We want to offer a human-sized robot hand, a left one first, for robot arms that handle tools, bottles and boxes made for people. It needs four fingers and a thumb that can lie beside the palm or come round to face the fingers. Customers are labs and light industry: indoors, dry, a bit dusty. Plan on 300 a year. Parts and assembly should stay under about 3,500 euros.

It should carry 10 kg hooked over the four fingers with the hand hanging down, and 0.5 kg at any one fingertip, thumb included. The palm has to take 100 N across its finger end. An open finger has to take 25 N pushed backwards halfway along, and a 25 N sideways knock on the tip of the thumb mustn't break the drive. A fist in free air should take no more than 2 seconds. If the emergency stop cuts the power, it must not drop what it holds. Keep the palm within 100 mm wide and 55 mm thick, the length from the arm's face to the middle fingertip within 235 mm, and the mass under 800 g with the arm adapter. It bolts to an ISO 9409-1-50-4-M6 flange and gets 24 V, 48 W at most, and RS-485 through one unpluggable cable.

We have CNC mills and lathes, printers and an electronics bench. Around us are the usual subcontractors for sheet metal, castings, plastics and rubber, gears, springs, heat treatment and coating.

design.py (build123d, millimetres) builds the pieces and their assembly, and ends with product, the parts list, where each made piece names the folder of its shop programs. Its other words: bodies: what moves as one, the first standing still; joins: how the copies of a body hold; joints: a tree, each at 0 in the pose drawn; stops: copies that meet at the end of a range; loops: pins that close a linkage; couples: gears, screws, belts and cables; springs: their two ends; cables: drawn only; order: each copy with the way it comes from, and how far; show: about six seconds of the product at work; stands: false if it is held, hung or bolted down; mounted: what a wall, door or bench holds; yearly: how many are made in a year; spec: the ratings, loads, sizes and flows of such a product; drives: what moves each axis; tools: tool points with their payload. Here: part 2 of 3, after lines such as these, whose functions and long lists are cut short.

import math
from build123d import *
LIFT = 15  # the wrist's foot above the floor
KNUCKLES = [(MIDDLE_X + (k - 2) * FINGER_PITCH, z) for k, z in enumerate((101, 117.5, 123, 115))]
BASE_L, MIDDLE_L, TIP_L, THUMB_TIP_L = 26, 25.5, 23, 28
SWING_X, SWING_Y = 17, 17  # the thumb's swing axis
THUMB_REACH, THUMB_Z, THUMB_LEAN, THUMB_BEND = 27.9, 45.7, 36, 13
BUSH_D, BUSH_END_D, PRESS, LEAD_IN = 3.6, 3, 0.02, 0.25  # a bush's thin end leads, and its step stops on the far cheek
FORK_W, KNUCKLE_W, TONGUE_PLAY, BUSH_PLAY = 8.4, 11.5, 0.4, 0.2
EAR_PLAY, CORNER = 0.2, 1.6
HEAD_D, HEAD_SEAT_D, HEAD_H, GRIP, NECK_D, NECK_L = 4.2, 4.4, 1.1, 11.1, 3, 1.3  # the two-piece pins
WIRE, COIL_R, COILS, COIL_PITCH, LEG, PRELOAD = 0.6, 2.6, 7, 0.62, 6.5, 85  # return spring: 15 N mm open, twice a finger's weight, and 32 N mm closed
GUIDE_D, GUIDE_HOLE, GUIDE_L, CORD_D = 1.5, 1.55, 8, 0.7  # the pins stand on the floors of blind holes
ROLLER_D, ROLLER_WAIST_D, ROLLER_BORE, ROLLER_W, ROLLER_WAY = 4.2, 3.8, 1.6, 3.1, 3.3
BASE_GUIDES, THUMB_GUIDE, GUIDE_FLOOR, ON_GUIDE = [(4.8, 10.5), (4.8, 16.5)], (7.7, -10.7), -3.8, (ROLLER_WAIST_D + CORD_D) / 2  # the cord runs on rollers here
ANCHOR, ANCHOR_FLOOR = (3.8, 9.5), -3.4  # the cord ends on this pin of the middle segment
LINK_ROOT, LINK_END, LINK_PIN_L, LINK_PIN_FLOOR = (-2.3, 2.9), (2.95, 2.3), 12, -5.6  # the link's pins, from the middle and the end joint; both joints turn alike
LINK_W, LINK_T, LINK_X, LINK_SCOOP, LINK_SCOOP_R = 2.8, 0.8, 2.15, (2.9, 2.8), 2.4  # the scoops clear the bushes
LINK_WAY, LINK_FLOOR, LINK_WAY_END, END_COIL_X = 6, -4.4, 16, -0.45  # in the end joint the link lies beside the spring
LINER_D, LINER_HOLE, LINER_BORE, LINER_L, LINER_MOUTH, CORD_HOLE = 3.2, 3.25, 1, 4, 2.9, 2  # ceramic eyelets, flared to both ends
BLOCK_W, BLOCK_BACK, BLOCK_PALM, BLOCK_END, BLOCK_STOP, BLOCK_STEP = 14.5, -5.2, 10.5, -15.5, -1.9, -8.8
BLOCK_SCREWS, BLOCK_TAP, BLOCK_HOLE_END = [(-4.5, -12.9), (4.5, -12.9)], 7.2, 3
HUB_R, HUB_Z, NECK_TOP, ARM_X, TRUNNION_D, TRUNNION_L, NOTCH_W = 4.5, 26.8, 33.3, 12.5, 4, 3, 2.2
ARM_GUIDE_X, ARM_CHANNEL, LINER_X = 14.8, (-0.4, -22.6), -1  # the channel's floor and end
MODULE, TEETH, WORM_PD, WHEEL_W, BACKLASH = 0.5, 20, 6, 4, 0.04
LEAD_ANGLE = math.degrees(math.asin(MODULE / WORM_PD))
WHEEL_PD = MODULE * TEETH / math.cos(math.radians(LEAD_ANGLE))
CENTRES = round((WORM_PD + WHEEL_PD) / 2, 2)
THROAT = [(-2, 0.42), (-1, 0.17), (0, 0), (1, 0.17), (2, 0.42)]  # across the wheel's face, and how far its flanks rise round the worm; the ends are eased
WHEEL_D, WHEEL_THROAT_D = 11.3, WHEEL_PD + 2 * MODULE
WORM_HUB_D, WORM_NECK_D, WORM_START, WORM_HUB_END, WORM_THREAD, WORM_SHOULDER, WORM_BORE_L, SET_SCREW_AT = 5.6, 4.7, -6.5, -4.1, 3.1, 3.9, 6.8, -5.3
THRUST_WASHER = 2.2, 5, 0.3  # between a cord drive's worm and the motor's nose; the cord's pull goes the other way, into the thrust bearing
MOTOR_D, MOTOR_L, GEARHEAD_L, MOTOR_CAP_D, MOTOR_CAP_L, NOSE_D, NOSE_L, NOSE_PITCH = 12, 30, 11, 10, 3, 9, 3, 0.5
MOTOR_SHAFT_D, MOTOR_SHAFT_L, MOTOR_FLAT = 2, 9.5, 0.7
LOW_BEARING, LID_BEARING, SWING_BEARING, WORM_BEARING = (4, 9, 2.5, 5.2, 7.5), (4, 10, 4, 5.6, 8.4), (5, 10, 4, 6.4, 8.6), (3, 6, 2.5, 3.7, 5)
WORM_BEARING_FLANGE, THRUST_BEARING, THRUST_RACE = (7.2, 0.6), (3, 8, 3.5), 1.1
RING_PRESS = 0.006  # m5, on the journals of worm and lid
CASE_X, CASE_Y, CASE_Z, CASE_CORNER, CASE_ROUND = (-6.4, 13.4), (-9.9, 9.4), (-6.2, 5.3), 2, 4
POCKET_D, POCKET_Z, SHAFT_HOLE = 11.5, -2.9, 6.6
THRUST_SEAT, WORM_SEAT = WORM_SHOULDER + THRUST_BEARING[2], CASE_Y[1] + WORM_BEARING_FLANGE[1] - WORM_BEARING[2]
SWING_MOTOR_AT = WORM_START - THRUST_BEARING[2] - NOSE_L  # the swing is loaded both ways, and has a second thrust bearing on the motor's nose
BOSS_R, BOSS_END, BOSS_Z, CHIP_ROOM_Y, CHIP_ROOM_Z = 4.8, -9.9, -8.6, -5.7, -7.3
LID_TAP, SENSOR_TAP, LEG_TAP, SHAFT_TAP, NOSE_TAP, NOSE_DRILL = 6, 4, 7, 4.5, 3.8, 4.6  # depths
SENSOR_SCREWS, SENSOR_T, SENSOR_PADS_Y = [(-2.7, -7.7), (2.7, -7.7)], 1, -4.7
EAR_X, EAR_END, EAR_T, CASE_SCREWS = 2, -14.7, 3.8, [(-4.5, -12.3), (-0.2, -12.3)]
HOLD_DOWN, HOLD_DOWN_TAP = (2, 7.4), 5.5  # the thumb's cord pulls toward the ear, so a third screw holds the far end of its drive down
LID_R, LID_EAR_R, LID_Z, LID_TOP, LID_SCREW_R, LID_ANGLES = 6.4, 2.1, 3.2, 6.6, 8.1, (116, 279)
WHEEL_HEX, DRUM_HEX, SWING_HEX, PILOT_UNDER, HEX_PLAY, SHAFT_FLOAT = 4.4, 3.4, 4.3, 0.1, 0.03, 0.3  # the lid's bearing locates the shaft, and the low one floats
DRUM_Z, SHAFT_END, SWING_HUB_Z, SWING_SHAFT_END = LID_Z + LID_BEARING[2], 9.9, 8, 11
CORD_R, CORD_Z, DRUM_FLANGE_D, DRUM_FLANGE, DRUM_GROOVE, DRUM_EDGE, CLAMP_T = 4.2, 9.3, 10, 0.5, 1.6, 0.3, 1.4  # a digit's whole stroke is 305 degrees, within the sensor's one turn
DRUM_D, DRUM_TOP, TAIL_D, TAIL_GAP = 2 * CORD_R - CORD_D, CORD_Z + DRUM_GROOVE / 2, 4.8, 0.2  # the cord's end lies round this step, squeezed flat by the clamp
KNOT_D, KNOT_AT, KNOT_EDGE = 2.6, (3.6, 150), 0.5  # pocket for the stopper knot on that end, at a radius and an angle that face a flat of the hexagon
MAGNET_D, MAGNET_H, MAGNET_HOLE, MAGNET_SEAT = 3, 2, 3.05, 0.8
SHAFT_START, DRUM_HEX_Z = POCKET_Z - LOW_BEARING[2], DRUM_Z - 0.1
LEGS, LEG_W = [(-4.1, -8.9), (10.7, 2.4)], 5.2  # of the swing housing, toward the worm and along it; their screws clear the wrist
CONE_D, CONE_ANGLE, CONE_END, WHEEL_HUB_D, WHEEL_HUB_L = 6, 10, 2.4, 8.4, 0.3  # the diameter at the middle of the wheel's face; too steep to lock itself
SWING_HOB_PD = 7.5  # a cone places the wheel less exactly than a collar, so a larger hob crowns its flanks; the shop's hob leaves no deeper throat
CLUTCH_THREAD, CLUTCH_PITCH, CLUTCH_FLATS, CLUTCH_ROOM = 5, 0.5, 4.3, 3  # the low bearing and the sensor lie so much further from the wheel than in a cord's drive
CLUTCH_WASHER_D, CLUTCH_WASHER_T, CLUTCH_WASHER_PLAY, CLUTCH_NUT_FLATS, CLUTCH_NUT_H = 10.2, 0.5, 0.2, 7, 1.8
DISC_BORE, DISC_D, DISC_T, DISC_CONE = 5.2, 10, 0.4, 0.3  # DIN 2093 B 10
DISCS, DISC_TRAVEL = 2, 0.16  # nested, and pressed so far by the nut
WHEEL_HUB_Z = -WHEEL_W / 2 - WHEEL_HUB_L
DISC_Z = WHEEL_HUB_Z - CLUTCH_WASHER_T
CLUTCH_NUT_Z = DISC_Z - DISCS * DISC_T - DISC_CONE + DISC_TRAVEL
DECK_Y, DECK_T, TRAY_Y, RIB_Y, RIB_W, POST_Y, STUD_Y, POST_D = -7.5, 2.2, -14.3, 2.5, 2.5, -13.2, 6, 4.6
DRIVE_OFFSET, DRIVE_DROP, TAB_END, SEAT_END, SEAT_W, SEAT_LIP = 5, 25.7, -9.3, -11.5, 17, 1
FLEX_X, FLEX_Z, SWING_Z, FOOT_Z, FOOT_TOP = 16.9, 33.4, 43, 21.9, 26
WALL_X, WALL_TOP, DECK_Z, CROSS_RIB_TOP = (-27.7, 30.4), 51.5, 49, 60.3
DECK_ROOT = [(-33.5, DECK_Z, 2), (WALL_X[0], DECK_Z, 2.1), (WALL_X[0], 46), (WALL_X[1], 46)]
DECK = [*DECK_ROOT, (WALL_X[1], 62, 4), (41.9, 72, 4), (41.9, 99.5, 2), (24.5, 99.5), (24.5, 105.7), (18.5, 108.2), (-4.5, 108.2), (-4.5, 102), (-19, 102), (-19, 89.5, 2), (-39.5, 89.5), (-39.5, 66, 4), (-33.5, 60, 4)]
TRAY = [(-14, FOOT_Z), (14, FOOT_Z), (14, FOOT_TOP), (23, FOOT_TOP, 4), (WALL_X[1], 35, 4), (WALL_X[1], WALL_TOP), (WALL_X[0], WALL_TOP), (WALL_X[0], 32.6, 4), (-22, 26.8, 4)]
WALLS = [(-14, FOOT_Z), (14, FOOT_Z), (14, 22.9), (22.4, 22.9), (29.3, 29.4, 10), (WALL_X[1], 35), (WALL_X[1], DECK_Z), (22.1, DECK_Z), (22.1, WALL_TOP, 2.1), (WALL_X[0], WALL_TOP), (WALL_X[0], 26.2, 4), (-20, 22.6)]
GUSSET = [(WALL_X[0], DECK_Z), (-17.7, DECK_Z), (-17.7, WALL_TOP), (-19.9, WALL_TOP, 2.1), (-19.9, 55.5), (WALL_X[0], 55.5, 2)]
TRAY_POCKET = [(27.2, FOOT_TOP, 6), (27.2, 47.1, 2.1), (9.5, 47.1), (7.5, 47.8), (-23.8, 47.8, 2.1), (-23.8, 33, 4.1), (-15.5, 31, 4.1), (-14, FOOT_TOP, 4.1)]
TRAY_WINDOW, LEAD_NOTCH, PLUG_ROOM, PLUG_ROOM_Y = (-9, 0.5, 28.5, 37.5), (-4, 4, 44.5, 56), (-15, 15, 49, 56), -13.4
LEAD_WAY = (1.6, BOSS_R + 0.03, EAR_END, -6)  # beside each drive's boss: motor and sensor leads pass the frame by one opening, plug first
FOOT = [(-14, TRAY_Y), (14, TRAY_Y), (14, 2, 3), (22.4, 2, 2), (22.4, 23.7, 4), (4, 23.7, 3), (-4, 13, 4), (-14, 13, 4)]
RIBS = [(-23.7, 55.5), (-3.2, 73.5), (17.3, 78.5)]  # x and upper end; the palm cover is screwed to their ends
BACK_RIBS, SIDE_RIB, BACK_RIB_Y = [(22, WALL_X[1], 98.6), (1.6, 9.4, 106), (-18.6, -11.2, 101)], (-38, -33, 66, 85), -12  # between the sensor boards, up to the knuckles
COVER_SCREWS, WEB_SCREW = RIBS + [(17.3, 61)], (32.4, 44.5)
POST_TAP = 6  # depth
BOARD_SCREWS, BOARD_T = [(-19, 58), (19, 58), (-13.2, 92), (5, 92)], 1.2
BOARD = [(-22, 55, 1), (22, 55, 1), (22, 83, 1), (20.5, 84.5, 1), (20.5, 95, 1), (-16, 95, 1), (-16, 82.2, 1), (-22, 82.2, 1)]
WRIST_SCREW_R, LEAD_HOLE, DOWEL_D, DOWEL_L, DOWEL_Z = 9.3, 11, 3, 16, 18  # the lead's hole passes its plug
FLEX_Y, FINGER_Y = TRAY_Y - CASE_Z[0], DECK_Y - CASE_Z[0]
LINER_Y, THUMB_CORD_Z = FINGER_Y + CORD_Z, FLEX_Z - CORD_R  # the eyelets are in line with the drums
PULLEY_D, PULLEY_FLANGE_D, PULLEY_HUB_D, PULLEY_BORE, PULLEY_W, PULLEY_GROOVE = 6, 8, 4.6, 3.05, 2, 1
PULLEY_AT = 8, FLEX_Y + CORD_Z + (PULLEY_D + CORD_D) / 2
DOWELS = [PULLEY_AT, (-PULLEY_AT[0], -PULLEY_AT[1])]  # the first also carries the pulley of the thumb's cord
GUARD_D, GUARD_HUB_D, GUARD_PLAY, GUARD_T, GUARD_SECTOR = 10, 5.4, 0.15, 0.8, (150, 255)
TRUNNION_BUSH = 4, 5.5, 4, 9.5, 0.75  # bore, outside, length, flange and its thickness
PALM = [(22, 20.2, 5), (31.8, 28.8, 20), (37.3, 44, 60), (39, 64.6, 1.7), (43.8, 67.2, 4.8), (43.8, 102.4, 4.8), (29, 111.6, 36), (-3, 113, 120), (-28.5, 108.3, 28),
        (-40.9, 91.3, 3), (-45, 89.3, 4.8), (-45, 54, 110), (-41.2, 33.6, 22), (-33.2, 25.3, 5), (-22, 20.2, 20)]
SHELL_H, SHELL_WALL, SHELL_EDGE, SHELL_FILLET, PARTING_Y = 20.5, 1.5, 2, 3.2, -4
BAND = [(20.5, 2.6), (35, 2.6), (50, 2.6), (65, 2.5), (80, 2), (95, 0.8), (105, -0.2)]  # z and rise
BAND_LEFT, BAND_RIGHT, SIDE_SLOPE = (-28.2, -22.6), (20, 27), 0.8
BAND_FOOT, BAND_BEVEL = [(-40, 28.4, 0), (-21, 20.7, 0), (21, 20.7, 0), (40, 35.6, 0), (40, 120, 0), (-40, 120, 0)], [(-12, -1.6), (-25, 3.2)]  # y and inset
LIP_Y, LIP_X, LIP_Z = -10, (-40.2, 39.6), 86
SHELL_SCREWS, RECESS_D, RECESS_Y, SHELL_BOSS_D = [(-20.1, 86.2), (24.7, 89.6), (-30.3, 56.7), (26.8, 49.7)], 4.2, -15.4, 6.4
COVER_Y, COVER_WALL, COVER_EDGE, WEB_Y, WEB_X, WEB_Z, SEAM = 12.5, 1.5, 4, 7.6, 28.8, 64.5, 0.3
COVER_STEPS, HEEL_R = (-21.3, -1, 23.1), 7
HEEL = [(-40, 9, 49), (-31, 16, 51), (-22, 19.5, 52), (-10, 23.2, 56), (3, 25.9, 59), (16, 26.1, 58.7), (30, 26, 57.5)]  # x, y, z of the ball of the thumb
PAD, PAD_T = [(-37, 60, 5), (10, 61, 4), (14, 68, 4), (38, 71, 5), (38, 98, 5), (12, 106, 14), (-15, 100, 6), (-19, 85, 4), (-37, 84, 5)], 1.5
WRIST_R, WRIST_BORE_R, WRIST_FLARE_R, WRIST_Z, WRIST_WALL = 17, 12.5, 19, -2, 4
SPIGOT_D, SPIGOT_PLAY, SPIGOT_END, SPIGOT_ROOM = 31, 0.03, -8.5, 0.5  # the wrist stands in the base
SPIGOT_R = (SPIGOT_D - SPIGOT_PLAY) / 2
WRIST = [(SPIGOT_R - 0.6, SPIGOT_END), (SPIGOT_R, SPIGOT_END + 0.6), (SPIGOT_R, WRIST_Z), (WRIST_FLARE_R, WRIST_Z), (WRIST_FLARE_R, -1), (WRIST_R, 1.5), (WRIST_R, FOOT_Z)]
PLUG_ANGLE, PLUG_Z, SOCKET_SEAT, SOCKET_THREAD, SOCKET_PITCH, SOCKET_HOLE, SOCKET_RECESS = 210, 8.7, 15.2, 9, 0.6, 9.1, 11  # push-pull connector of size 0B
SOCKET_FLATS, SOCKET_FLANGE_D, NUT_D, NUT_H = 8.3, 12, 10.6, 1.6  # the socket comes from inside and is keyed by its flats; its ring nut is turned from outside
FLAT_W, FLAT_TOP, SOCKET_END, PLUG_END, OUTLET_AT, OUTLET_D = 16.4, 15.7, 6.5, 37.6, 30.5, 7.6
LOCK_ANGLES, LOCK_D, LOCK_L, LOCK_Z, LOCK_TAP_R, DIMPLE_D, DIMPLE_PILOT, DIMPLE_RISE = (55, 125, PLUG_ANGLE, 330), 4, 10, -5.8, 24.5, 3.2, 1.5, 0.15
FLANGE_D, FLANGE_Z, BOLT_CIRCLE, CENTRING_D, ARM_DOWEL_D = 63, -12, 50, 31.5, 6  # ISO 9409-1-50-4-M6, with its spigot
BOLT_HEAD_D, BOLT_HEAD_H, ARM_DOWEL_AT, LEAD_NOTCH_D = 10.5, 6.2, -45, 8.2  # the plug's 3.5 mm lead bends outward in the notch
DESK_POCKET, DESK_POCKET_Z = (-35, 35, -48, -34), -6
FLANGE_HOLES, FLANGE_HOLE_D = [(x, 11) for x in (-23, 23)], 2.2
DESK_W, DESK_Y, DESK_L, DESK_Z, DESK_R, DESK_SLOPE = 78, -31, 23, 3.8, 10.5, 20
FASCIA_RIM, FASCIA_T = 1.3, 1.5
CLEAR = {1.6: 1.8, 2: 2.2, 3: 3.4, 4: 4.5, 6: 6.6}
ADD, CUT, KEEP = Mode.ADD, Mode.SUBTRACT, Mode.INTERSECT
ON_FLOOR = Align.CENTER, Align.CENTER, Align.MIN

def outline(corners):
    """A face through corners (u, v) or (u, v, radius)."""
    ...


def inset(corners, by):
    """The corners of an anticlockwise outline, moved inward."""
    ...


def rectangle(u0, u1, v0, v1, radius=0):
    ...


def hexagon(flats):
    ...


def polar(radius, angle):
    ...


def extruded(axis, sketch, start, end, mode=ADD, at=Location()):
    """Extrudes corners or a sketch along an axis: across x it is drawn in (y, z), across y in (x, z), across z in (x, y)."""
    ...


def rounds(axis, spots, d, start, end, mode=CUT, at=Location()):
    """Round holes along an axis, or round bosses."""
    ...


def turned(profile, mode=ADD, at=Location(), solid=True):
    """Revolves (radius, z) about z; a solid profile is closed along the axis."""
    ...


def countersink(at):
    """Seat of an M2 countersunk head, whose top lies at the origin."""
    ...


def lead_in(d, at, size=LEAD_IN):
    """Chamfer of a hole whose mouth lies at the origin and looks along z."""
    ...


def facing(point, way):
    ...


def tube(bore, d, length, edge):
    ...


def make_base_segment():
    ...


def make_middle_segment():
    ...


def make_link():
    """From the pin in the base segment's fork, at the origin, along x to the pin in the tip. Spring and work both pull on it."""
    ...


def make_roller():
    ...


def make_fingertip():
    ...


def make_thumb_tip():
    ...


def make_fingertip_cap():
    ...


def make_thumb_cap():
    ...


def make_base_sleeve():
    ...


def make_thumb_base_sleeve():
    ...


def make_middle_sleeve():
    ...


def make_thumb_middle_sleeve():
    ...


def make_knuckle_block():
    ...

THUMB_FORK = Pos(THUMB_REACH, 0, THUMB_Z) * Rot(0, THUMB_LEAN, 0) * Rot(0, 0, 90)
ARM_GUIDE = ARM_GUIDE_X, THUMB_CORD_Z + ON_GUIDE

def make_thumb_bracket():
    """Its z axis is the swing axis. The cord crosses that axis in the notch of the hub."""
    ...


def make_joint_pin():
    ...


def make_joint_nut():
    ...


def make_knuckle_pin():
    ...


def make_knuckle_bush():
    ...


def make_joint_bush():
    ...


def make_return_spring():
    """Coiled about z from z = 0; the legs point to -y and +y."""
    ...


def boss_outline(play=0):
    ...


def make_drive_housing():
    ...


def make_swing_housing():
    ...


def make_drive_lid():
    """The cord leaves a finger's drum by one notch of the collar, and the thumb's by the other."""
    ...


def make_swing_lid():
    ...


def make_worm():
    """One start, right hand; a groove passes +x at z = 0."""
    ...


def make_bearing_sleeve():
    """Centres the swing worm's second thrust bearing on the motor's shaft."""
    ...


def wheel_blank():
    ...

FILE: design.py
def toothed_wheel(hob_pd):
    """A throated wheel: its involute teeth are slanted by the lead angle, and thicken toward both faces as the worm curves away, so that they bear along a line.
    Flank pressure after running in is 430 MPa at the rated torque and 550 at the limit; DIN 3996 allows this bronze 670 for 1500 hours. One tooth points to +x at z = 0."""
    pitch, pressure = WHEEL_PD / 2, math.atan(math.tan(math.radians(20)) / math.cos(math.radians(LEAD_ANGLE)))
    base, root, top = pitch * math.cos(pressure), pitch - 1.25 * MODULE, WHEEL_D / 2 + 0.05
    involute = lambda r: math.tan(a := math.acos(min(base / r, 1))) - a
    radii = [root, *[base + (top - base) * k / 4 for k in range(5)]]
    with BuildPart() as gap:
        for z, rise in THROAT:
            half = lambda r: math.degrees(math.pi / 2 / TEETH + (BACKLASH / 4 - rise * WORM_PD / hob_pd * math.tan(pressure)) / pitch - involute(pitch) + involute(r))
            middle = 180 / TEETH + math.degrees(z * math.tan(math.radians(LEAD_ANGLE)) / pitch)
            with BuildSketch(Plane.XY.offset(1.01 * z)):
                with BuildLine():
                    for way in (-1, 1):
                        Spline(*[polar(r, middle + way * half(r)) for r in radii])
                    for r in (root, top):
                        ThreePointArc(*[polar(r, middle + way * half(r)) for way in (-1, 0, 1)])
                make_face()
        loft()
    with BuildPart() as wheel:
        wheel_blank()
        with PolarLocations(0, TEETH):
            add(gap.part, mode=CUT)
    return wheel.part


def make_worm_wheel():
    with BuildPart() as wheel:
        add(toothed_wheel(WORM_PD))
        extruded("z", hexagon(WHEEL_HEX), -WHEEL_W / 2, WHEEL_W / 2, CUT)
    return wheel.part


def on_cone(z):
    return CONE_D / 2 + z * math.tan(math.radians(CONE_ANGLE)), z


WHEEL_BORE = [on_cone(WHEEL_HUB_Z), on_cone(WHEEL_W / 2)]


def make_swing_wheel():
    """It drives its shaft by the friction of its greased cone and of its hub's face, and lets it slip under a knock on the thumb."""
    with BuildPart() as wheel:
        add(toothed_wheel(SWING_HOB_PD))
        rounds("z", [(0, 0)], WHEEL_HUB_D, WHEEL_HUB_Z, -WHEEL_W / 2, ADD)
        turned(WHEEL_BORE, CUT)
    return wheel.part


def make_clutch_washer():
    """It turns with the shaft, so that a slipping wheel neither wears the springs nor turns the nut."""
    with BuildPart() as washer:
        rounds("z", [(0, 0)], CLUTCH_WASHER_D, 0, CLUTCH_WASHER_T, ADD)
        extruded("z", double_d(CLUTCH_THREAD + CLUTCH_WASHER_PLAY, CLUTCH_FLATS + CLUTCH_WASHER_PLAY), 0, CLUTCH_WASHER_T, CUT)
    return washer.part


def make_clutch_nut():
    with BuildPart() as nut:
        extruded("z", hexagon(CLUTCH_NUT_FLATS), 0, CLUTCH_NUT_H)
        rounds("z", [(0, 0)], CLUTCH_THREAD, 0, CLUTCH_NUT_H)
    return nut.part


def shaft_blank(seat, bearing, end, room=0):
    """The wheel's seat, which ends in a collar, between two journals."""
    low, top, start, collar = LOW_BEARING[0] / 2, (bearing[0] + RING_PRESS) / 2, SHAFT_START - room, seat[-1][0]
    return [(low - 0.2, start), (low, start + 0.2), (low, seat[0][1]), *seat,
            (collar, LID_Z - 0.4), (bearing[3] / 2, LID_Z - 0.4), (bearing[3] / 2, LID_Z), (top, LID_Z), (top, end - 0.4), (top - 0.4, end)]


HEX_SEAT_R, SHOULDER_Z = (WHEEL_HEX + PRESS) / 3**0.5 + 0.01, POCKET_Z + SHAFT_FLOAT
CLUTCH_THREAD_Z = SHOULDER_Z - CLUTCH_ROOM, DISC_Z
HEX_SEAT = [(HEX_SEAT_R - 0.4, SHOULDER_Z), (HEX_SEAT_R, SHOULDER_Z + 0.4), (HEX_SEAT_R, WHEEL_W / 2), (LID_BEARING[3] / 2 + 0.3, WHEEL_W / 2)]
CONE_SEAT = [(CLUTCH_THREAD / 2 - 0.3, CLUTCH_THREAD_Z[0]), (CLUTCH_THREAD / 2, CLUTCH_THREAD_Z[0] + 0.3), (CLUTCH_THREAD / 2, -WHEEL_W / 2), on_cone(-WHEEL_W / 2), on_cone(CONE_END)]
SHAFT_BLANK, SWING_SHAFT_BLANK = shaft_blank(HEX_SEAT, LID_BEARING, SHAFT_END), shaft_blank(CONE_SEAT, SWING_BEARING, SWING_SHAFT_END, CLUTCH_ROOM)


def shaft_body(blank, seat, seat_end, flats):
    """The flats of the wheel's seat have that section; a hexagon begins at the lid's bearing."""
    start = blank[0][1]
    turned(blank)
    for section, low, high in ((seat, start, seat_end), (outline(hexagon(flats)), DRUM_HEX_Z, blank[-1][1])):
        with BuildSketch() as waste:
            Circle(5)
            add(section, mode=CUT)
        extruded("z", waste.sketch, low, high, CUT)
    rounds("z", [(0, 0)], MAGNET_HOLE, start, start + MAGNET_SEAT)


def make_wheel_shaft():
    """The wheel is pressed on its hexagon, up to the collar."""
    with BuildPart() as shaft:
        shaft_body(SHAFT_BLANK, outline(hexagon(WHEEL_HEX + PRESS)), WHEEL_W / 2, DRUM_HEX - HEX_PLAY)
        rounds("z", [(0, 0)], 2, SHAFT_END - SHAFT_TAP, SHAFT_END)
    return shaft.part


def make_swing_shaft():
    """Solid, and pressed into the thumb's bracket. It carries the magnet, so the sensor still reads the thumb's angle after the clutch has slipped."""
    with BuildPart() as shaft:
        shaft_body(SWING_SHAFT_BLANK, double_d(CONE_D, CLUTCH_FLATS), -WHEEL_W / 2, SWING_HEX + PRESS)
    return shaft.part


GROOVE_Z = CORD_Z - DRUM_GROOVE / 2
DRUM = [(LID_BEARING[3] / 2, DRUM_Z), (LID_BEARING[3] / 2, GROOVE_Z - DRUM_FLANGE), (DRUM_FLANGE_D / 2, GROOVE_Z - DRUM_FLANGE), (DRUM_FLANGE_D / 2, GROOVE_Z), (DRUM_D / 2, GROOVE_Z),
        (DRUM_D / 2, DRUM_TOP - TAIL_GAP, DRUM_EDGE), (TAIL_D / 2, DRUM_TOP - TAIL_GAP), (TAIL_D / 2, DRUM_TOP)]


def make_drum():
    """Its hub clamps the lid bearing's inner ring; the cord clamp is its outer flange, and shuts the knot in."""
    with BuildPart() as drum:
        turned(DRUM)
        with BuildSketch(mode=Mode.PRIVATE) as barrel:
            Circle(DRUM_D / 2)
            with Locations(polar(*KNOT_AT)):
                Circle(KNOT_D / 2, mode=CUT)
            fillet(barrel.vertices().sort_by_distance(polar(*KNOT_AT))[:2], KNOT_EDGE)
        with BuildSketch() as pocket:
            Circle(DRUM_FLANGE_D / 2)
            add(barrel.sketch, mode=CUT)
        extruded("z", pocket.sketch, GROOVE_Z, DRUM_TOP, CUT)
        extruded("z", hexagon(DRUM_HEX), DRUM_Z, DRUM_TOP, CUT)
    return drum.part


CLAMP = [(DRUM_FLANGE_D / 2, 0), (DRUM_FLANGE_D / 2, CLAMP_T - 0.4), (DRUM_FLANGE_D / 2 - 0.4, CLAMP_T)]


def make_cord_clamp():
    with BuildPart() as clamp:
        turned(CLAMP)
        rounds("z", [(0, 0)], CLEAR[2], 0, CLAMP_T)
        countersink(Pos(0, 0, CLAMP_T))
    return clamp.part


PULLEY = [(PULLEY_HUB_D / 2, FOOT_TOP - THUMB_CORD_Z), (PULLEY_HUB_D / 2, -PULLEY_W / 2), (PULLEY_FLANGE_D / 2, -PULLEY_W / 2), (PULLEY_FLANGE_D / 2, PULLEY_W / 2)]
GUARD_ROOF, GUARD_HOLE_END = PULLEY_W / 2 + GUARD_PLAY, DOWEL_Z + DOWEL_L - THUMB_CORD_Z


def make_pulley():
    with BuildPart() as pulley:
        turned(PULLEY)
        turned(rectangle(PULLEY_D / 2, PULLEY_FLANGE_D, -PULLEY_GROOVE / 2, PULLEY_GROOVE / 2), CUT, solid=False)
        rounds("z", [(0, 0)], PULLEY_BORE, PULLEY[0][1], PULLEY_W / 2)
    return pulley.part


def make_pulley_guard():
    """Caps the dowel, and keeps a slack cord in the pulley's groove."""
    with BuildPart() as guard:
        with BuildSketch() as sector:
            Circle(GUARD_D / 2)
            add(outline([(0, 0), *[polar(2 * GUARD_D, a) for a in GUARD_SECTOR]]), mode=KEEP)
        extruded("z", sector.sketch, -PULLEY_W / 2, GUARD_ROOF + GUARD_T)
        rounds("z", [(0, 0)], PULLEY_FLANGE_D + 2 * GUARD_PLAY, -PULLEY_W / 2, GUARD_ROOF)
        rounds("z", [(0, 0)], GUARD_HUB_D, GUARD_ROOF, GUARD_HOLE_END + GUARD_T, ADD)
        rounds("z", [(0, 0)], PULLEY_BORE, GUARD_ROOF, GUARD_HOLE_END)
    return guard.part


def make_sensor_board():
    with BuildPart() as board:
        extruded("z", boss_outline(), 0, SENSOR_T)
        rounds("z", SENSOR_SCREWS, CLEAR[1.6], 0, SENSOR_T)
    return board.part


def make_controller():
    with BuildPart() as board:
        extruded("z", BOARD, 0, BOARD_T)
        rounds("z", BOARD_SCREWS, CLEAR[2], 0, BOARD_T)
    return board.part


# ---------------------------------------------------------------- Palm
FINGER_DRIVES = [Plane((x + DRIVE_OFFSET, FINGER_Y, z - DRIVE_DROP), (-1, 0, 0), (0, 1, 0)).location for x, z in KNUCKLES]
FLEX_DRIVE = Plane((FLEX_X, FLEX_Y, FLEX_Z), (0, 0, 1), (0, 1, 0)).location
SWING_DRIVE = Plane((SWING_X, SWING_Y, SWING_Z), (0, 1, 0), (0, 0, -1)).location
LEG_SCREWS = [(SWING_X + y, SWING_Y - x) for x, y in LEGS]
WRIST_SCREWS = [polar(WRIST_SCREW_R, 90 * k) for k in range(4)]
KNUCKLE_SCREWS = [(x + u, z + v) for x, z in KNUCKLES for u, v in BLOCK_SCREWS]
DECK_BACK, TRAY_BACK = DECK_Y - DECK_T, TRAY_Y - DECK_T
HOLD_DOWN_SEAT = FLEX_DRIVE * Pos(*HOLD_DOWN, CASE_Z[0] - DECK_T) * Rot(180, 0, 0)

def make_frame():
    """Drives and knuckles sit on its palm side, the controller and the shell on its back, the wrist under its foot."""
    with BuildPart() as frame:
        extruded("y", TRAY, TRAY_BACK, TRAY_Y)
        extruded("y", WALLS, TRAY_Y, RIB_Y)
        extruded("y", GUSSET, DECK_Y, RIB_Y)
        extruded("y", DECK, DECK_BACK, DECK_Y)
        comb = [c for left, right, top in BACK_RIBS for c in ((right, CROSS_RIB_TOP, CORNER), (right, top, 1), (left, top, 1), (left, CROSS_RIB_TOP, CORNER))]
        extruded("y", [*DECK_ROOT, *comb[1:], (DECK_ROOT[0][0], CROSS_RIB_TOP, 3)], BACK_RIB_Y, DECK_BACK)
        extruded("y", rectangle(*SIDE_RIB, 1), BACK_RIB_Y, DECK_BACK)
        extruded("y", rectangle(0, WALL_X[1], DECK_Z, WALL_TOP), TRAY_Y, BACK_RIB_Y)
        extruded("y", TRAY_POCKET, TRAY_Y, RIB_Y, CUT)
        extruded("z", FOOT, FOOT_Z, FOOT_TOP)
        for x, z in KNUCKLES:
            extruded("y", rectangle(x - SEAT_W / 2, x + SEAT_W / 2, z + BLOCK_END, z + SEAT_END), DECK_BACK, BLOCK_BACK + SEAT_LIP)
            extruded("y", rectangle(x - BLOCK_W / 2, x + BLOCK_W / 2, z + BLOCK_END, z + TAB_END)[:2] + rectangle(x - BLOCK_W / 2, x + BLOCK_W / 2, 0, z + TAB_END, 1)[2:], DECK_BACK, BLOCK_BACK)
            extruded("y", rectangle(x - BLOCK_W / 2 - 0.02, x + BLOCK_W / 2 + 0.02, z + BLOCK_END, z), BLOCK_BACK, 0, CUT)
        for x, z in RIBS:
            extruded("y", rectangle(x - RIB_W / 2, x + RIB_W / 2, DECK_Z, z), DECK_Y, RIB_Y)
        extruded("y", rectangle(TRAY_POCKET[0][0], WEB_SCREW[0], WEB_SCREW[1] - POST_D / 2, WEB_SCREW[1] + POST_D / 2), TRAY_Y, RIB_Y)
        rounds("y", [WEB_SCREW], POST_D, TRAY_Y, RIB_Y, ADD)
        rounds("y", COVER_SCREWS, POST_D, DECK_Y, STUD_Y, ADD)
        rounds("y", BOARD_SCREWS + SHELL_SCREWS, POST_D, POST_Y, DECK_BACK, ADD)
        rounds("y", SHELL_SCREWS[3:], SHELL_BOSS_D + 3.2, TRAY_BACK, POST_Y)
        extruded("y", rectangle(*TRAY_WINDOW, 2.1), TRAY_BACK, TRAY_Y, CUT)
        for room in (LEAD_NOTCH, PLUG_ROOM):
            extruded("y", rectangle(*room, 2.1), TRAY_BACK, PLUG_ROOM_Y, CUT)
        for place in FINGER_DRIVES + [FLEX_DRIVE]:
            extruded("z", boss_outline(0.03), BOSS_Z, CASE_Z[0], CUT, place)
            extruded("z", rectangle(*LEAD_WAY, CORNER), BOSS_Z, CASE_Z[0], CUT, place)
            rounds("z", CASE_SCREWS, CLEAR[2], BOSS_Z, CASE_Z[0], at=place)
        rounds("z", [(0, 0)], CLEAR[2], -DECK_T, 0, at=HOLD_DOWN_SEAT)
        countersink(HOLD_DOWN_SEAT)
        rounds("y", KNUCKLE_SCREWS, CLEAR[2], DECK_BACK, BLOCK_BACK)
        for x, z in KNUCKLE_SCREWS:
            countersink(facing((x, DECK_BACK, z), (0, -1, 0)))
        rounds("y", BOARD_SCREWS + SHELL_SCREWS, 2, POST_Y, DECK_Y)
        rounds("y", COVER_SCREWS, 2, STUD_Y - POST_TAP, STUD_Y)
        rounds("y", [WEB_SCREW], 2, RIB_Y - POST_TAP, RIB_Y)
        for spots, d in (([(0, 0)], LEAD_HOLE), (WRIST_SCREWS, 3), (DOWELS, DOWEL_D - PRESS), (LEG_SCREWS, CLEAR[2]), ([(SWING_X, SWING_Y)], TRUNNION_BUSH[1])):
            rounds("z", spots, d, FOOT_Z, FOOT_TOP)
        for x, y in LEG_SCREWS:
            countersink(facing((x, y, FOOT_Z), (0, 0, -1)))
    return frame.part


def ease(value, start, end):
    t = min(max((value - start) / (end - start), 0), 1)
    return t * t * (3 - 2 * t)


def crown(x, z, inside=False):
    """How far the shell's vault stands toward the back; the room inside rises into the band."""
    across, along = abs(x + 0.6) / 45, (z - 55) / (57 if z > 55 else 35)
    vault = SHELL_H - 3 * across**2 - 2.2 * across**10 - along**2 * (3.5 if z > 55 else 1.6)
    band = ease(x, BAND_LEFT[0] + 2, BAND_LEFT[1] + 6) * ease(x, BAND_RIGHT[1] - 1.5, BAND_RIGHT[0] - 4) * ease(z, 108, 62)
    return vault + inside * (2 * band - SHELL_WALL)


def vault(inside):
    """The shell as a solid, or the room inside it."""
    xs, zs = [2.5 * k - 48.75 for k in range(40)], range(13, 122, 9)
    skin = Face.make_surface_from_array_of_points([[Vector(x, -crown(x, z, inside), z) for z in zs] for x in xs], tol=0.01, max_deg=3)
    with BuildPart() as body:
        add(Solid.extrude(skin, (0, 40, 0)))
        extruded("y", inset(PALM, SHELL_WALL * inside), -30, PARTING_Y + inside, KEEP)
        fillet(body.faces().filter_by(GeomType.BSPLINE).sort_by(SortBy.AREA)[-1].edges(), SHELL_FILLET if inside else SHELL_EDGE)
    return body.part


def band():
    """The raised band: hollow flanks, a bevelled foot, and a height that fades toward the knuckles."""
    with BuildPart() as body:
        for z, rise in BAND:
            on = lambda x, above: (x, -crown(x, z) - above)
            flank = lambda foot, edge: (on(foot, -0.4), on((foot + edge) / 2, 0.34 * (rise + 0.4) - 0.4), on(edge, rise))
            left, right = flank(*BAND_LEFT), flank(*BAND_RIGHT[::-1])
            with BuildSketch(Plane.XY.offset(z)):
                with BuildLine():
                    ThreePointArc(*left)
                    ThreePointArc(left[2], on(-0.6, rise), right[2])
                    ThreePointArc(*right)
                    Line(left[0], right[0])
                make_face()
        loft()
        loft([outline(inset(BAND_FOOT, by)).moved(Plane.XZ.offset(-y).location) for y, by in BAND_BEVEL], mode=KEEP)
    return body.part


def side_bevel():
    """The slanted face beside the index finger."""
    with BuildPart() as waste:
        for z in range(58, 115, 14):
            y = -crown(LIP_X[1], z)
            with BuildSketch(Plane.XY.offset(z)):
                add(outline([(LIP_X[1] - 1, y - SIDE_SLOPE), (LIP_X[1] + 8, y - SIDE_SLOPE), (LIP_X[1] + 8, y + 8 * SIDE_SLOPE)]))
        loft()
    return waste.part


def make_back_shell():
    with BuildPart() as shell:
        add(vault(False))
        add(band())
        add(side_bevel(), mode=CUT)
        add(vault(True), mode=CUT)
        for x, z in SHELL_SCREWS:
            rounds("y", [(x, z)], SHELL_BOSS_D, -crown(x, z, True) - 0.9, RECESS_Y + 1, ADD)
        rounds("y", SHELL_SCREWS, POST_D, RECESS_Y, POST_Y, ADD)
        rounds("y", SHELL_SCREWS, CLEAR[2], -30, 0)
        rounds("y", SHELL_SCREWS, RECESS_D, -30, RECESS_Y)
        extruded("y", rectangle(*LIP_X, LIP_Z, 120), LIP_Y, 0, CUT)
        rounds("z", [(0, 0)], 2 * (WRIST_R + SEAM), 10, FOOT_Z + 0.2)
    return shell.part


def tub(level, wall):
    """The palm's outline from the parting to a level, with a round edge; with a wall, the room inside it."""
    with BuildPart() as body:
        extruded("y", inset(PALM, wall), PARTING_Y - bool(wall), level - wall)
        fillet(body.faces().sort_by(Axis.Y)[-1].edges(), COVER_EDGE - wall)
    return body.part


def cover_body(wall):
    tops = [z + SEAT_END - wall for x, z in KNUCKLES]
    a, b, c = COVER_STEPS[0] + wall, COVER_STEPS[1] + wall, COVER_STEPS[2] - 0.6 * wall
    with BuildPart() as heel:
        for x, y, z in HEEL:
            with BuildSketch(Plane.YZ.offset(x)):
                add(outline([(0, 15), (y - wall, 15), (y - wall, z - wall, HEEL_R - wall), (0, z - wall)]))
        loft()
        extruded("y", inset(PALM, wall + 0.25), 1, 30, KEEP)
        extruded("z", [(-50, 0), (WEB_X - wall, 0), (WEB_X - wall, 26 - wall + 0.4, 7.5 - wall), (-50, 26 - wall + 0.4)], 0, 70, KEEP)
    with BuildPart() as body:
        add(tub(COVER_Y, wall))
        extruded("y", [(-50, 0), (50, 0), (50, tops[3]), (c, tops[3]), (c, tops[2], 3 - wall), (b, tops[2], 3 - wall), (b, tops[1]), (a, tops[1], 3 - wall), (a, tops[0]), (-50, tops[0])], -10, 30, KEEP)
        extruded("y", rectangle(WEB_X - wall, 50, 0, WEB_Z + wall), WEB_Y - COVER_WALL if wall else -10, 30, CUT)
        add(heel.part)
    return body.part


def screw_well(spots, seat, top):
    rounds("y", spots, RECESS_D + 2.4, seat, top - 0.5, ADD)
    rounds("y", spots, CLEAR[2], seat, 30)
    rounds("y", spots, RECESS_D + 0.2, seat + 1.5, 30)


def make_palm_cover():
    with BuildPart() as cover:
        add(cover_body(0))
        add(cover_body(COVER_WALL), mode=CUT)
        screw_well(COVER_SCREWS, STUD_Y, COVER_Y)
        for x, z in KNUCKLES:
            extruded("y", rectangle(x - BLOCK_W / 2 - SEAM, x + BLOCK_W / 2 + SEAM, z + BLOCK_END - SEAM, z), -10, BLOCK_PALM + SEAM, CUT)
        extruded("z", [(-WRIST_R - SEAM, -10), (WRIST_R + SEAM, -10), (WRIST_R + SEAM, WRIST_R + SEAM, WRIST_R + SEAM), (-WRIST_R - SEAM, WRIST_R + SEAM, WRIST_R + SEAM)], 10, FOOT_Z + 1, CUT)
        extruded("z", inset([(*c[:2], c[2] if len(c) > 2 else 0) for c in FOOT], -SEAM), FOOT_Z - SEAM, FOOT_TOP, CUT)
        extruded("z", rectangle(0, FOOT[3][0] + SEAM, -10, SWING_Y), FOOT_Z - SEAM, FOOT_TOP, CUT)  # the foot slides in here
        extruded("y", rectangle(SWING_X - HUB_R - 1, 40, HUB_Z - 0.5, NECK_TOP + 0.5, 1), -10, 30, CUT)  # the thumb's arm swings here
    return cover.part


def make_web_cover():
    """Closes the palm behind the thumb."""
    with BuildPart() as cover:
        add(tub(WEB_Y, 0))
        add(tub(WEB_Y, COVER_WALL), mode=CUT)
        screw_well([WEB_SCREW], RIB_Y, WEB_Y)
        extruded("y", rectangle(WEB_X + SEAM, 50, HUB_Z + 2, WEB_Z - SEAM), -10, 30, KEEP)
    return cover.part


def make_palm_pad():
    with BuildPart() as pad:
        extruded("z", PAD, 0, PAD_T)
        rounds("z", RIBS[1:], RECESS_D + 0.4, 0, PAD_T)
    return pad.part


# ---------------------------------------------------------------- Wrist and base
SOCKET_AXIS = Rot(0, 0, PLUG_ANGLE) * Plane((0, 0, PLUG_Z), (0, 0, -1), (1, 0, 0)).location
LOCKS = [Rot(0, 0, angle) * Plane((0, 0, LOCK_Z), (0, 0, -1), (1, 0, 0)).location for angle in LOCK_ANGLES]
ARM_BOLTS = [polar(BOLT_CIRCLE / 2, 90 * k) for k in range(4)]
DESK_TOP = Pos(0, DESK_Y, DESK_Z) * Rot(DESK_SLOPE, 0, 0)
FASCIA_L = DESK_L / math.cos(math.radians(DESK_SLOPE))
CENTRING_R, LOCK_TIP = CENTRING_D / 2 - 0.01, SPIGOT_R - DIMPLE_D / 2 + DIMPLE_RISE
WRIST_BORE = [(WRIST_BORE_R + 0.5, SPIGOT_END), (WRIST_BORE_R, SPIGOT_END + 0.5), (WRIST_BORE_R, FOOT_Z - WRIST_WALL), (LEAD_HOLE / 2, FOOT_Z - WRIST_WALL), (LEAD_HOLE / 2, FOOT_Z)]


def double_d(d, flats):
    with BuildSketch(mode=Mode.PRIVATE) as section:
        Circle(d / 2)
        Rectangle(2 * d, flats, mode=KEEP)
    return section.sketch


def make_wrist():
    with BuildPart() as wrist:
        turned(WRIST)
        turned(WRIST_BORE, CUT)
        extruded("z", rectangle(0, WRIST_BORE_R, -FLAT_W / 2, FLAT_W / 2, 3.1), SPIGOT_END, FLAT_TOP, CUT, Rot(0, 0, PLUG_ANGLE))  # flat for the socket's flange
        rounds("z", [(0, 0)], SOCKET_RECESS, SOCKET_SEAT, 20, at=SOCKET_AXIS)
        extruded("z", double_d(SOCKET_HOLE, SOCKET_FLATS), 0, SOCKET_SEAT, CUT, SOCKET_AXIS)
        for place in LOCKS:
            turned([(DIMPLE_PILOT / 2, 0), (DIMPLE_PILOT / 2, SPIGOT_R + (DIMPLE_PILOT - DIMPLE_D) / 2), (DIMPLE_D / 2, SPIGOT_R)], CUT, Pos(0, 0, DIMPLE_RISE) * place)
        rounds("z", WRIST_SCREWS, CLEAR[3], FOOT_Z - WRIST_WALL, FOOT_Z)
        rounds("z", DOWELS, DOWEL_D + PRESS, FOOT_Z - WRIST_WALL, FOOT_Z)
    return wrist.part


def fascia_outline(rim):
    return rectangle(rim - DESK_W / 2, DESK_W / 2 - rim, rim - FASCIA_L, -rim, DESK_R + 0.2 - rim)


def make_base():
    with BuildPart() as base:
        extruded("z", rectangle(-DESK_W / 2, DESK_W / 2, DESK_Y - DESK_L, DESK_Y, DESK_R), FLANGE_Z, DESK_Z)
        extruded("z", rectangle(-50, 50, -40, 10), 0, 20, CUT, DESK_TOP)
        extruded("z", fascia_outline(FASCIA_RIM), -FASCIA_T, 0, CUT, DESK_TOP)
        with BuildSketch() as flange:
            Circle(FLANGE_D / 2)
            add(outline(rectangle(-16, 16, DESK_Y - 1, 0)))
            with Locations(polar(OUTLET_AT, PLUG_ANGLE)):
                Circle(LEAD_NOTCH_D / 2, mode=CUT)
        extruded("z", flange.sketch, FLANGE_Z, WRIST_Z)
        turned([(CENTRING_R - 0.5, -LIFT), (CENTRING_R, 0.5 - LIFT), (CENTRING_R, FLANGE_Z)])
        rounds("z", [(0, 0)], SPIGOT_D, SPIGOT_END - SPIGOT_ROOM, WRIST_Z)
        lead_in(SPIGOT_D, Pos(0, 0, WRIST_Z), 0.5)
        extruded("z", rectangle(*DESK_POCKET, 5.5), FLANGE_Z, DESK_POCKET_Z, CUT)
        rounds("z", ARM_BOLTS, CLEAR[6], FLANGE_Z, WRIST_Z)
        rounds("z", ARM_BOLTS, BOLT_HEAD_D, WRIST_Z - BOLT_HEAD_H, WRIST_Z)
        rounds("z", [polar(BOLT_CIRCLE / 2, ARM_DOWEL_AT)], ARM_DOWEL_D, FLANGE_Z, WRIST_Z)
        rounds("z", FLANGE_HOLES, FLANGE_HOLE_D, FLANGE_Z, WRIST_Z)
        for place in LOCKS:
            turned([(LOCK_D / 2, 0), (LOCK_D / 2, LOCK_TAP_R - 0.15), (CLEAR[4] / 2, LOCK_TAP_R), (CLEAR[4] / 2, FLANGE_D / 2)], CUT, place)
    return base.part


def make_base_fascia():
    with BuildPart() as fascia:
        extruded("z", fascia_outline(FASCIA_RIM + 0.25), 0, FASCIA_T)
    return fascia.part


# ---------------------------------------------------------------- Bought parts
def shank(d, length, top=0):
    return [(0.38 * d, -length), (d / 2, 0.12 * d - length), (d / 2, top)]


def make_cap_screw(d, length):
    head, key = {2: (3.8, 1.5), 3: (5.5, 2.5)}[d]
    with BuildPart() as screw:
        turned(shank(d, length) + [(head / 2, 0), (head / 2, 0.9 * d), (head / 2 - 0.08 * d, d)])
        extruded("z", hexagon(key), 0.45 * d, d, CUT)
    return screw.part


def make_pan_screw(d, length):
    with BuildPart() as screw:
        turned(shank(d, length) + [(d, 0), (d, 0.35 * d), (0.6 * d, 0.8 * d)])
        for angle in (0, 90):
            extruded("z", rectangle(-0.5 * d, 0.5 * d, -0.1 * d, 0.1 * d), 0.35 * d, d, CUT, Rot(0, 0, angle))
    return screw.part


def make_sunk_screw(length):
    with BuildPart() as screw:
        turned(shank(2, length, -1.24) + [(2.24, 0)])
        extruded("z", hexagon(1.3), -0.88, 0, CUT)
    return screw.part


def make_set_screw():
    with BuildPart() as screw:
        turned(shank(1.6, 2))
        extruded("z", hexagon(0.7), -0.78, 0, CUT)
    return screw.part


def make_lock_screw():
    """The apex of its cone lies at the origin."""
    with BuildPart() as screw:
        turned([(0.2, 0.2), (LOCK_D / 2, LOCK_D / 2), (LOCK_D / 2, LOCK_L + 0.2)])
        extruded("z", hexagon(2), LOCK_L - 2.3, LOCK_L + 0.2, CUT)
    return screw.part


def make_washer(bore, d, thick):
    with BuildPart() as washer:
        turned(rectangle(bore / 2, d / 2, 0, thick), solid=False)
    return washer.part


def make_disc_spring():
    """Unloaded, with its outer edge on z = 0."""
    with BuildPart() as disc:
        turned([(DISC_D / 2, 0), (DISC_D / 2, DISC_T), (DISC_BORE / 2, DISC_CONE + DISC_T), (DISC_BORE / 2, DISC_CONE)], solid=False)
    return disc.part


def make_dowel(d, length):
    with BuildPart() as pin:
        Cylinder(d / 2, length, align=ON_FLOOR)
        chamfer(pin.edges().filter_by(GeomType.CIRCLE), min(d / 10, length / 10))
    return pin.part


def make_inner_ring(bearing):
    return tube(bearing[0], bearing[3], bearing[2], 0.05)


def make_outer_ring(bearing, flange=None):
    bore, d, width, inner, outer = bearing
    with BuildPart() as ring:
        add(tube(inner + 0.06, d, width, 0.1))
        if flange:
            add(make_washer(outer, *flange).moved(Pos(0, 0, width - flange[1])))
        for z in (0, width - 0.25):
            rounds("z", [(0, 0)], outer, z, z + 0.25)
    return ring.part


def make_thrust_shaft_washer():
    return tube(THRUST_BEARING[0], THRUST_BEARING[1] - 0.2, THRUST_RACE, 0.1)


def make_thrust_housing_washer():
    """With the ring of balls."""
    bore, d, height = THRUST_BEARING
    with BuildPart() as washer:
        turned([(d / 2 - 0.4, THRUST_RACE), (d / 2 - 0.4, height - THRUST_RACE), (d / 2, height - THRUST_RACE), (d / 2, height)])
        rounds("z", [(0, 0)], bore + 0.2, 0, height)
    return washer.part


def make_liner():
    with BuildPart() as eyelet:
        with BuildSketch(Plane.XZ):
            with BuildLine():
                Polyline((LINER_MOUTH / 2, 0), (LINER_D / 2, 0), (LINER_D / 2, LINER_L), (LINER_MOUTH / 2, LINER_L))
                ThreePointArc((LINER_MOUTH / 2, LINER_L), (LINER_BORE / 2, LINER_L / 2), (LINER_MOUTH / 2, 0))
            make_face()
        revolve(axis=Axis.Z)
    return eyelet.part


def make_trunnion_bush():
    bore, d, length, flange, thick = TRUNNION_BUSH
    with BuildPart() as bush:
        turned([(d / 2 - 0.3, thick - length), (d / 2, thick - length + 0.5), (d / 2, 0), (flange / 2, 0), (flange / 2, thick)])
        rounds("z", [(0, 0)], bore + 0.03, -length, thick)
    return bush.part


def make_lead_bush():
    with BuildPart() as bush:
        turned([(LEAD_HOLE / 2 - 0.3, -4), (LEAD_HOLE / 2 + 0.03, -3.4), (LEAD_HOLE / 2 + 0.03, 0), (6.2, 0), (6.2, 0.8)])
        rounds("z", [(0, 0)], 8, -4, 0.8)
    return bush.part


def make_gearmotor():
    with BuildPart() as motor:
        turned([(MOTOR_CAP_D / 2, -MOTOR_L), (MOTOR_CAP_D / 2, MOTOR_CAP_L - MOTOR_L), (MOTOR_D / 2, MOTOR_CAP_L - MOTOR_L), (MOTOR_D / 2, -GEARHEAD_L - 0.3), (MOTOR_D / 2 - 0.3, -GEARHEAD_L),
                (MOTOR_D / 2, 0.3 - GEARHEAD_L), (MOTOR_D / 2, 0), (NOSE_D / 2, 0), (NOSE_D / 2, NOSE_L - 0.3), (NOSE_D / 2 - 0.3, NOSE_L)])
        rounds("z", [(0, 0)], MOTOR_SHAFT_D + 0.04, -4, NOSE_L)
    return motor.part


def make_gearmotor_shaft():
    with BuildPart() as shaft:
        rounds("z", [(0, 0)], MOTOR_SHAFT_D - 0.01, -3.95, MOTOR_SHAFT_L, ADD)
        extruded("z", rectangle(-2, 2, MOTOR_FLAT, 2), NOSE_L + 0.5, MOTOR_SHAFT_L, CUT)
    return shaft.part


def latch():
    """The connector's latch ring and key."""
    with BuildPart() as ring:
        turned([(3.5, 11), (3.85, 12), (3.85, 12.5)])
        extruded("z", rectangle(-3.9, 0, -0.6, 0.6), 12.5, SOCKET_SEAT + NUT_H)
    return ring.part


def make_socket():
    with BuildPart() as socket:
        turned([(3.2, SOCKET_END), (3.2, 8), (SOCKET_THREAD / 2, 8), (SOCKET_THREAD / 2, WRIST_BORE_R - 2), (SOCKET_FLANGE_D / 2, WRIST_BORE_R - 2), (SOCKET_FLANGE_D / 2, WRIST_BORE_R)])
        extruded("z", double_d(SOCKET_THREAD, SOCKET_FLATS - 0.1), WRIST_BORE_R, SOCKET_SEAT + NUT_H)
        rounds("z", [(0, 0)], 7, 9.5, 20)
        add(latch(), mode=CUT)
    return socket.part


def make_socket_nut():
    with BuildPart() as nut:
        turned([(NUT_D / 2, 0), (NUT_D / 2, NUT_H - 0.3), (NUT_D / 2 - 0.3, NUT_H)])
        rounds("z", [(0, 0)], SOCKET_THREAD, 0, NUT_H)
        extruded("z", rectangle(-6, 6, -0.6, 0.6), NUT_H - 0.6, NUT_H, CUT)
    return nut.part


def make_plug():
    ribs = [c for k in range(5) for c in ((4.45, 25.3 + 2 * k), (4.9, 25.6 + 2 * k))]
    with BuildPart() as plug:
        turned([(3.5, 9.5), (3.5, 19), (3.7, 19), (3.7, 21.2), (4.5, 21.2), (4.8, 21.5), (4.8, 22.7), (4.45, 23), *ribs, (4.45, PLUG_END - 2.3)])
        add(latch())
        extruded("z", rectangle(-5, -3.3, -0.8, 0.8), 19.3, 20.9, CUT)  # the mark over the key
        extruded("z", hexagon(8.6), PLUG_END - 2.3, PLUG_END)
        turned([(OUTLET_D / 2 - 0.5, 0), (OUTLET_D / 2 - 0.5, 5.4), (OUTLET_D / 2, 5.4), (OUTLET_D / 2, 9), (2.6, 10.2)], at=facing((0, 0, OUTLET_AT), (1, 0, 0)))
    return plug.part


# ---------------------------------------------------------------- Places
HAND = Pos(0, 0, LIFT)
BRACKET = HAND * Pos(SWING_X, SWING_Y, 0)
BASES = [HAND * Pos(x, 0, z) for x, z in KNUCKLES] + [BRACKET * THUMB_FORK]
MIDDLES = [place * Pos(0, 0, BASE_L) for place in BASES]
ENDS = [place * Pos(0, 0, MIDDLE_L) for place in MIDDLES]
TIPS = ENDS[:4] + [ENDS[4] * Rot(-THUMB_BEND, 0, 0)]
LINKS = [place * Plane((LINK_X + LINK_T, *LINK_ROOT), (0, LINK_END[0] - LINK_ROOT[0], MIDDLE_L + LINK_END[1] - LINK_ROOT[1]), (-1, 0, 0)).location for place in MIDDLES]
DRIVES = [HAND * place for place in FINGER_DRIVES + [FLEX_DRIVE, SWING_DRIVE]]
SIDES = 1, 1, 1, 1, 1, -1
LOW_ENDS = DRIVES[:5] + [DRIVES[5] * Pos(0, 0, -CLUTCH_ROOM)]  # of low bearing, magnet and sensor
WORMS = [place * Plane((side * CENTRES, 0, 0), (-side, 0, 0), (0, 1, 0)).location for place, side in zip(DRIVES, SIDES)]
MOTORS = [place * Pos(0, 0, at) for place, at in zip(WORMS, [CASE_Y[0]] * 5 + [SWING_MOTOR_AT])]
LIDS = DRIVES[:5] + [DRIVES[5] * Rot(0, 0, 180 - sum(LID_ANGLES))]
ALONG_X, ON_BACK, UNDER = Rot(0, 90, 0), Rot(90, 0, 0), Rot(180, 0, 0)
THRUSTS = [place * Pos(0, 0, WORM_SHOULDER) for place in WORMS] + [WORMS[5] * Pos(0, 0, WORM_START) * UNDER]
SPRING = Plane((COILS * COIL_PITCH / 2, 0, 0), (0, -1, 0), (-1, 0, 0)).location
SPRINGS = [place * SPRING for place in BASES] + [place * Pos(END_COIL_X, 0, 0) * SPRING for place in ENDS]
GUIDES = [place * Pos(0, *spot) * ALONG_X for place in BASES for spot in BASE_GUIDES] + [BASES[4] * Pos(0, *THUMB_GUIDE) * ALONG_X, BRACKET * facing((ARM_GUIDE[0], 0, ARM_GUIDE[1]), (0, 1, 0))]
PULLEY_PLACE = HAND * Pos(*PULLEY_AT, THUMB_CORD_Z)


def across(place, x, y=0, z=0):
    """Something along a joint's axis."""
    return place * Pos(x, y, z) * ALONG_X


def point(place, *at):
    return [round(v, 3) for v in (place * Pos(*at)).position]


def way(place, *along):
    return [round(v, 5) for v in (place * Pos(*along)).position - place.position]


if __name__ == "__main__":
    base_segment, middle_segment, fingertip, block, link = make_base_segment(), make_middle_segment(), make_fingertip(), make_knuckle_block(), make_link()
    base_sleeve, sleeve, tip_cap = make_base_sleeve(), make_middle_sleeve(), make_fingertip_cap()
    knuckle_pin, joint_pin, joint_nut, knuckle_bush, joint_bush = make_knuckle_pin(), make_joint_pin(), make_joint_nut(), make_knuckle_bush(), make_joint_bush()
    spring, roller, liner = make_return_spring(), make_roller(), make_liner()
    guide, link_pin, dowel = make_dowel(GUIDE_D, GUIDE_L), make_dowel(GUIDE_D, LINK_PIN_L), make_dowel(DOWEL_D, DOWEL_L)
    housing, lid, worm, wheel, shaft, drum, clamp = make_drive_housing(), make_drive_lid(), make_worm(), make_worm_wheel(), make_wheel_shaft(), make_drum(), make_cord_clamp()
    motor, motor_shaft, set_screw, magnet, sensor = make_gearmotor(), make_gearmotor_shaft(), make_set_screw(), make_dowel(MAGNET_D, MAGNET_H), make_sensor_board()

    low_inner, low_outer, lid_inner, lid_outer = make_inner_ring(LOW_BEARING), make_outer_ring(LOW_BEARING), make_inner_ring(LID_BEARING), make_outer_ring(LID_BEARING)
    worm_inner, worm_outer = make_inner_ring(WORM_BEARING), make_outer_ring(WORM_BEARING, WORM_BEARING_FLANGE)
    shaft_washer, housing_washer, washer, disc = make_thrust_shaft_washer(), make_thrust_housing_washer(), make_washer(*THRUST_WASHER), make_disc_spring()
    pan_screw, small_screw, long_screw, clamp_screw = make_pan_screw(2, 6), make_pan_screw(1.6, 4), make_sunk_screw(10), make_sunk_screw(5)
    shell_screw, wrist_screw, lock_screw = make_cap_screw(2, 6), make_cap_screw(3, 8), make_lock_screw()
    assembly = Compound(children=[
        HAND * make_frame(),  # Frame-1
        HAND * make_back_shell(),  # Back shell-1
        HAND * make_palm_cover(),  # Palm cover-1
        HAND * make_web_cover(),  # Web cover-1
        HAND * Pos(0, COVER_Y + PAD_T, 0) * ON_BACK * make_palm_pad(),  # Palm pad-1
        HAND * Pos(0, POST_Y, 0) * ON_BACK * make_controller(),  # Controller-1
        HAND * make_wrist(),  # Wrist-1
        HAND * make_base(),  # Base-1
        HAND * DESK_TOP * Pos(0, 0, -FASCIA_T) * make_base_fascia(),  # Base fascia-1
        HAND * SOCKET_AXIS * make_socket(),  # Socket-1
        HAND * SOCKET_AXIS * make_plug(),  # Plug-1
        HAND * SOCKET_AXIS * Pos(0, 0, SOCKET_SEAT) * make_socket_nut(),  # Socket nut-1
        HAND * Pos(0, 0, FOOT_TOP) * make_lead_bush(),  # Lead bush-1
        BASES[0] * block,  # Little knuckle block-1
        *[place * block for place in BASES[1:4]],  # Knuckle block
        BRACKET * make_thumb_bracket(),  # Thumb bracket-1
        BRACKET * Pos(0, 0, FOOT_TOP) * make_trunnion_bush(),  # Trunnion bush-1
        *[place * base_segment for place in BASES],  # Base segment
        *[place * middle_segment for place in MIDDLES],  # Middle segment
        *[place * fingertip for place in TIPS[:4]],  # Fingertip
        TIPS[4] * make_thumb_tip(),  # Thumb tip-1
        *[place * link for place in LINKS],  # Link
        *[place * base_sleeve for place in BASES[:4]],  # Base sleeve
        *[place * sleeve for place in MIDDLES[:4]],  # Middle sleeve
        *[place * tip_cap for place in TIPS[:4]],  # Fingertip cap
        BASES[4] * make_thumb_base_sleeve(),  # Thumb base sleeve-1
        MIDDLES[4] * make_thumb_middle_sleeve(),  # Thumb middle sleeve-1
        TIPS[4] * make_thumb_cap(),  # Thumb cap-1
        *[across(place, -BLOCK_W / 2) * Rot(0, 0, 70) * knuckle_pin for place in BASES[:4]],  # Knuckle pin
        across(BASES[4], -BLOCK_W / 2) * Rot(0, 0, 70) * knuckle_pin,  # Thumb pivot pin-1
        *[across(place, 0) * joint_pin for place in MIDDLES + ENDS],  # Joint pin
        *[across(place, GRIP / 2) * joint_nut for place in MIDDLES + ENDS],  # Joint nut
        *[across(place, (BUSH_PLAY - KNUCKLE_W) / 2) * knuckle_bush for place in BASES],  # Knuckle bush
        *[across(place, (BUSH_PLAY - FORK_W) / 2) * joint_bush for place in MIDDLES + ENDS],  # Joint bush
        *[place * spring for place in SPRINGS],  # Return spring
        *[place * Pos(0, 0, GUIDE_FLOOR) * guide for place in GUIDES],  # Guide pin
        *[place * Pos(0, 0, -ROLLER_W / 2) * roller for place in GUIDES],  # Roller
        *[across(place, ANCHOR_FLOOR, *ANCHOR) * guide for place in MIDDLES],  # Anchor pin
        *[across(place, LINK_PIN_FLOOR, *LINK_ROOT) * link_pin for place in MIDDLES],  # Link pin
        *[across(place, -GUIDE_L / 2, *LINK_END) * guide for place in ENDS],  # Tip pin
        *[place * Pos(0, LINER_Y, BLOCK_STEP - LINER_L) * liner for place in BASES[:4]],  # Liner
        across(BRACKET, LINER_X, 0, THUMB_CORD_Z) * liner,  # Liner
        PULLEY_PLACE * make_pulley(),  # Pulley-1
        PULLEY_PLACE * make_pulley_guard(),  # Pulley guard-1
        *[place * housing for place in DRIVES[:5]],  # Drive housing
        DRIVES[5] * make_swing_housing(),  # Swing housing-1
        *[place * lid for place in LIDS[:5]],  # Drive lid
        LIDS[5] * make_swing_lid(),  # Swing lid-1
        *[place * motor for place in MOTORS],  # Gearmotor
        *[place * motor_shaft for place in MOTORS],  # Gearmotor shaft
        *[place * Pos(0, 0, NOSE_L) * washer for place in MOTORS[:5]],  # Thrust washer
        *[place * worm for place in WORMS],  # Worm
        *[place * facing((0, MOTOR_FLAT + 2, SET_SCREW_AT), (0, 1, 0)) * set_screw for place in WORMS],  # Set screw
        *[place * shaft_washer for place in THRUSTS],  # Thrust bearing shaft washer
        *[place * housing_washer for place in THRUSTS],  # Thrust bearing housing washer
        THRUSTS[6] * make_bearing_sleeve(),  # Bearing sleeve-1
        *[place * Pos(0, 0, WORM_SEAT) * worm_inner for place in WORMS],  # Worm bearing inner ring
        *[place * Pos(0, 0, WORM_SEAT) * worm_outer for place in WORMS],  # Worm bearing outer ring
        *[place * wheel for place in DRIVES[:5]],  # Worm wheel
        DRIVES[5] * make_swing_wheel(),  # Swing wheel-1
        DRIVES[5] * Pos(0, 0, DISC_Z) * make_clutch_washer(),  # Clutch washer-1
        *[DRIVES[5] * Pos(0, 0, DISC_Z - k * DISC_T) * UNDER * disc for k in range(DISCS)],  # Disc spring
        DRIVES[5] * Pos(0, 0, CLUTCH_NUT_Z) * UNDER * make_clutch_nut(),  # Clutch nut-1
        *[place * shaft for place in DRIVES[:5]],  # Wheel shaft
        DRIVES[5] * make_swing_shaft(),  # Swing shaft-1
        *[place * Pos(0, 0, SHAFT_START) * low_inner for place in LOW_ENDS],  # Shaft bearing inner ring
        *[place * Pos(0, 0, SHAFT_START) * low_outer for place in LOW_ENDS],  # Shaft bearing outer ring
        *[place * Pos(0, 0, LID_Z) * lid_inner for place in DRIVES[:5]],  # Lid bearing inner ring
        *[place * Pos(0, 0, LID_Z) * lid_outer for place in DRIVES[:5]],  # Lid bearing outer ring
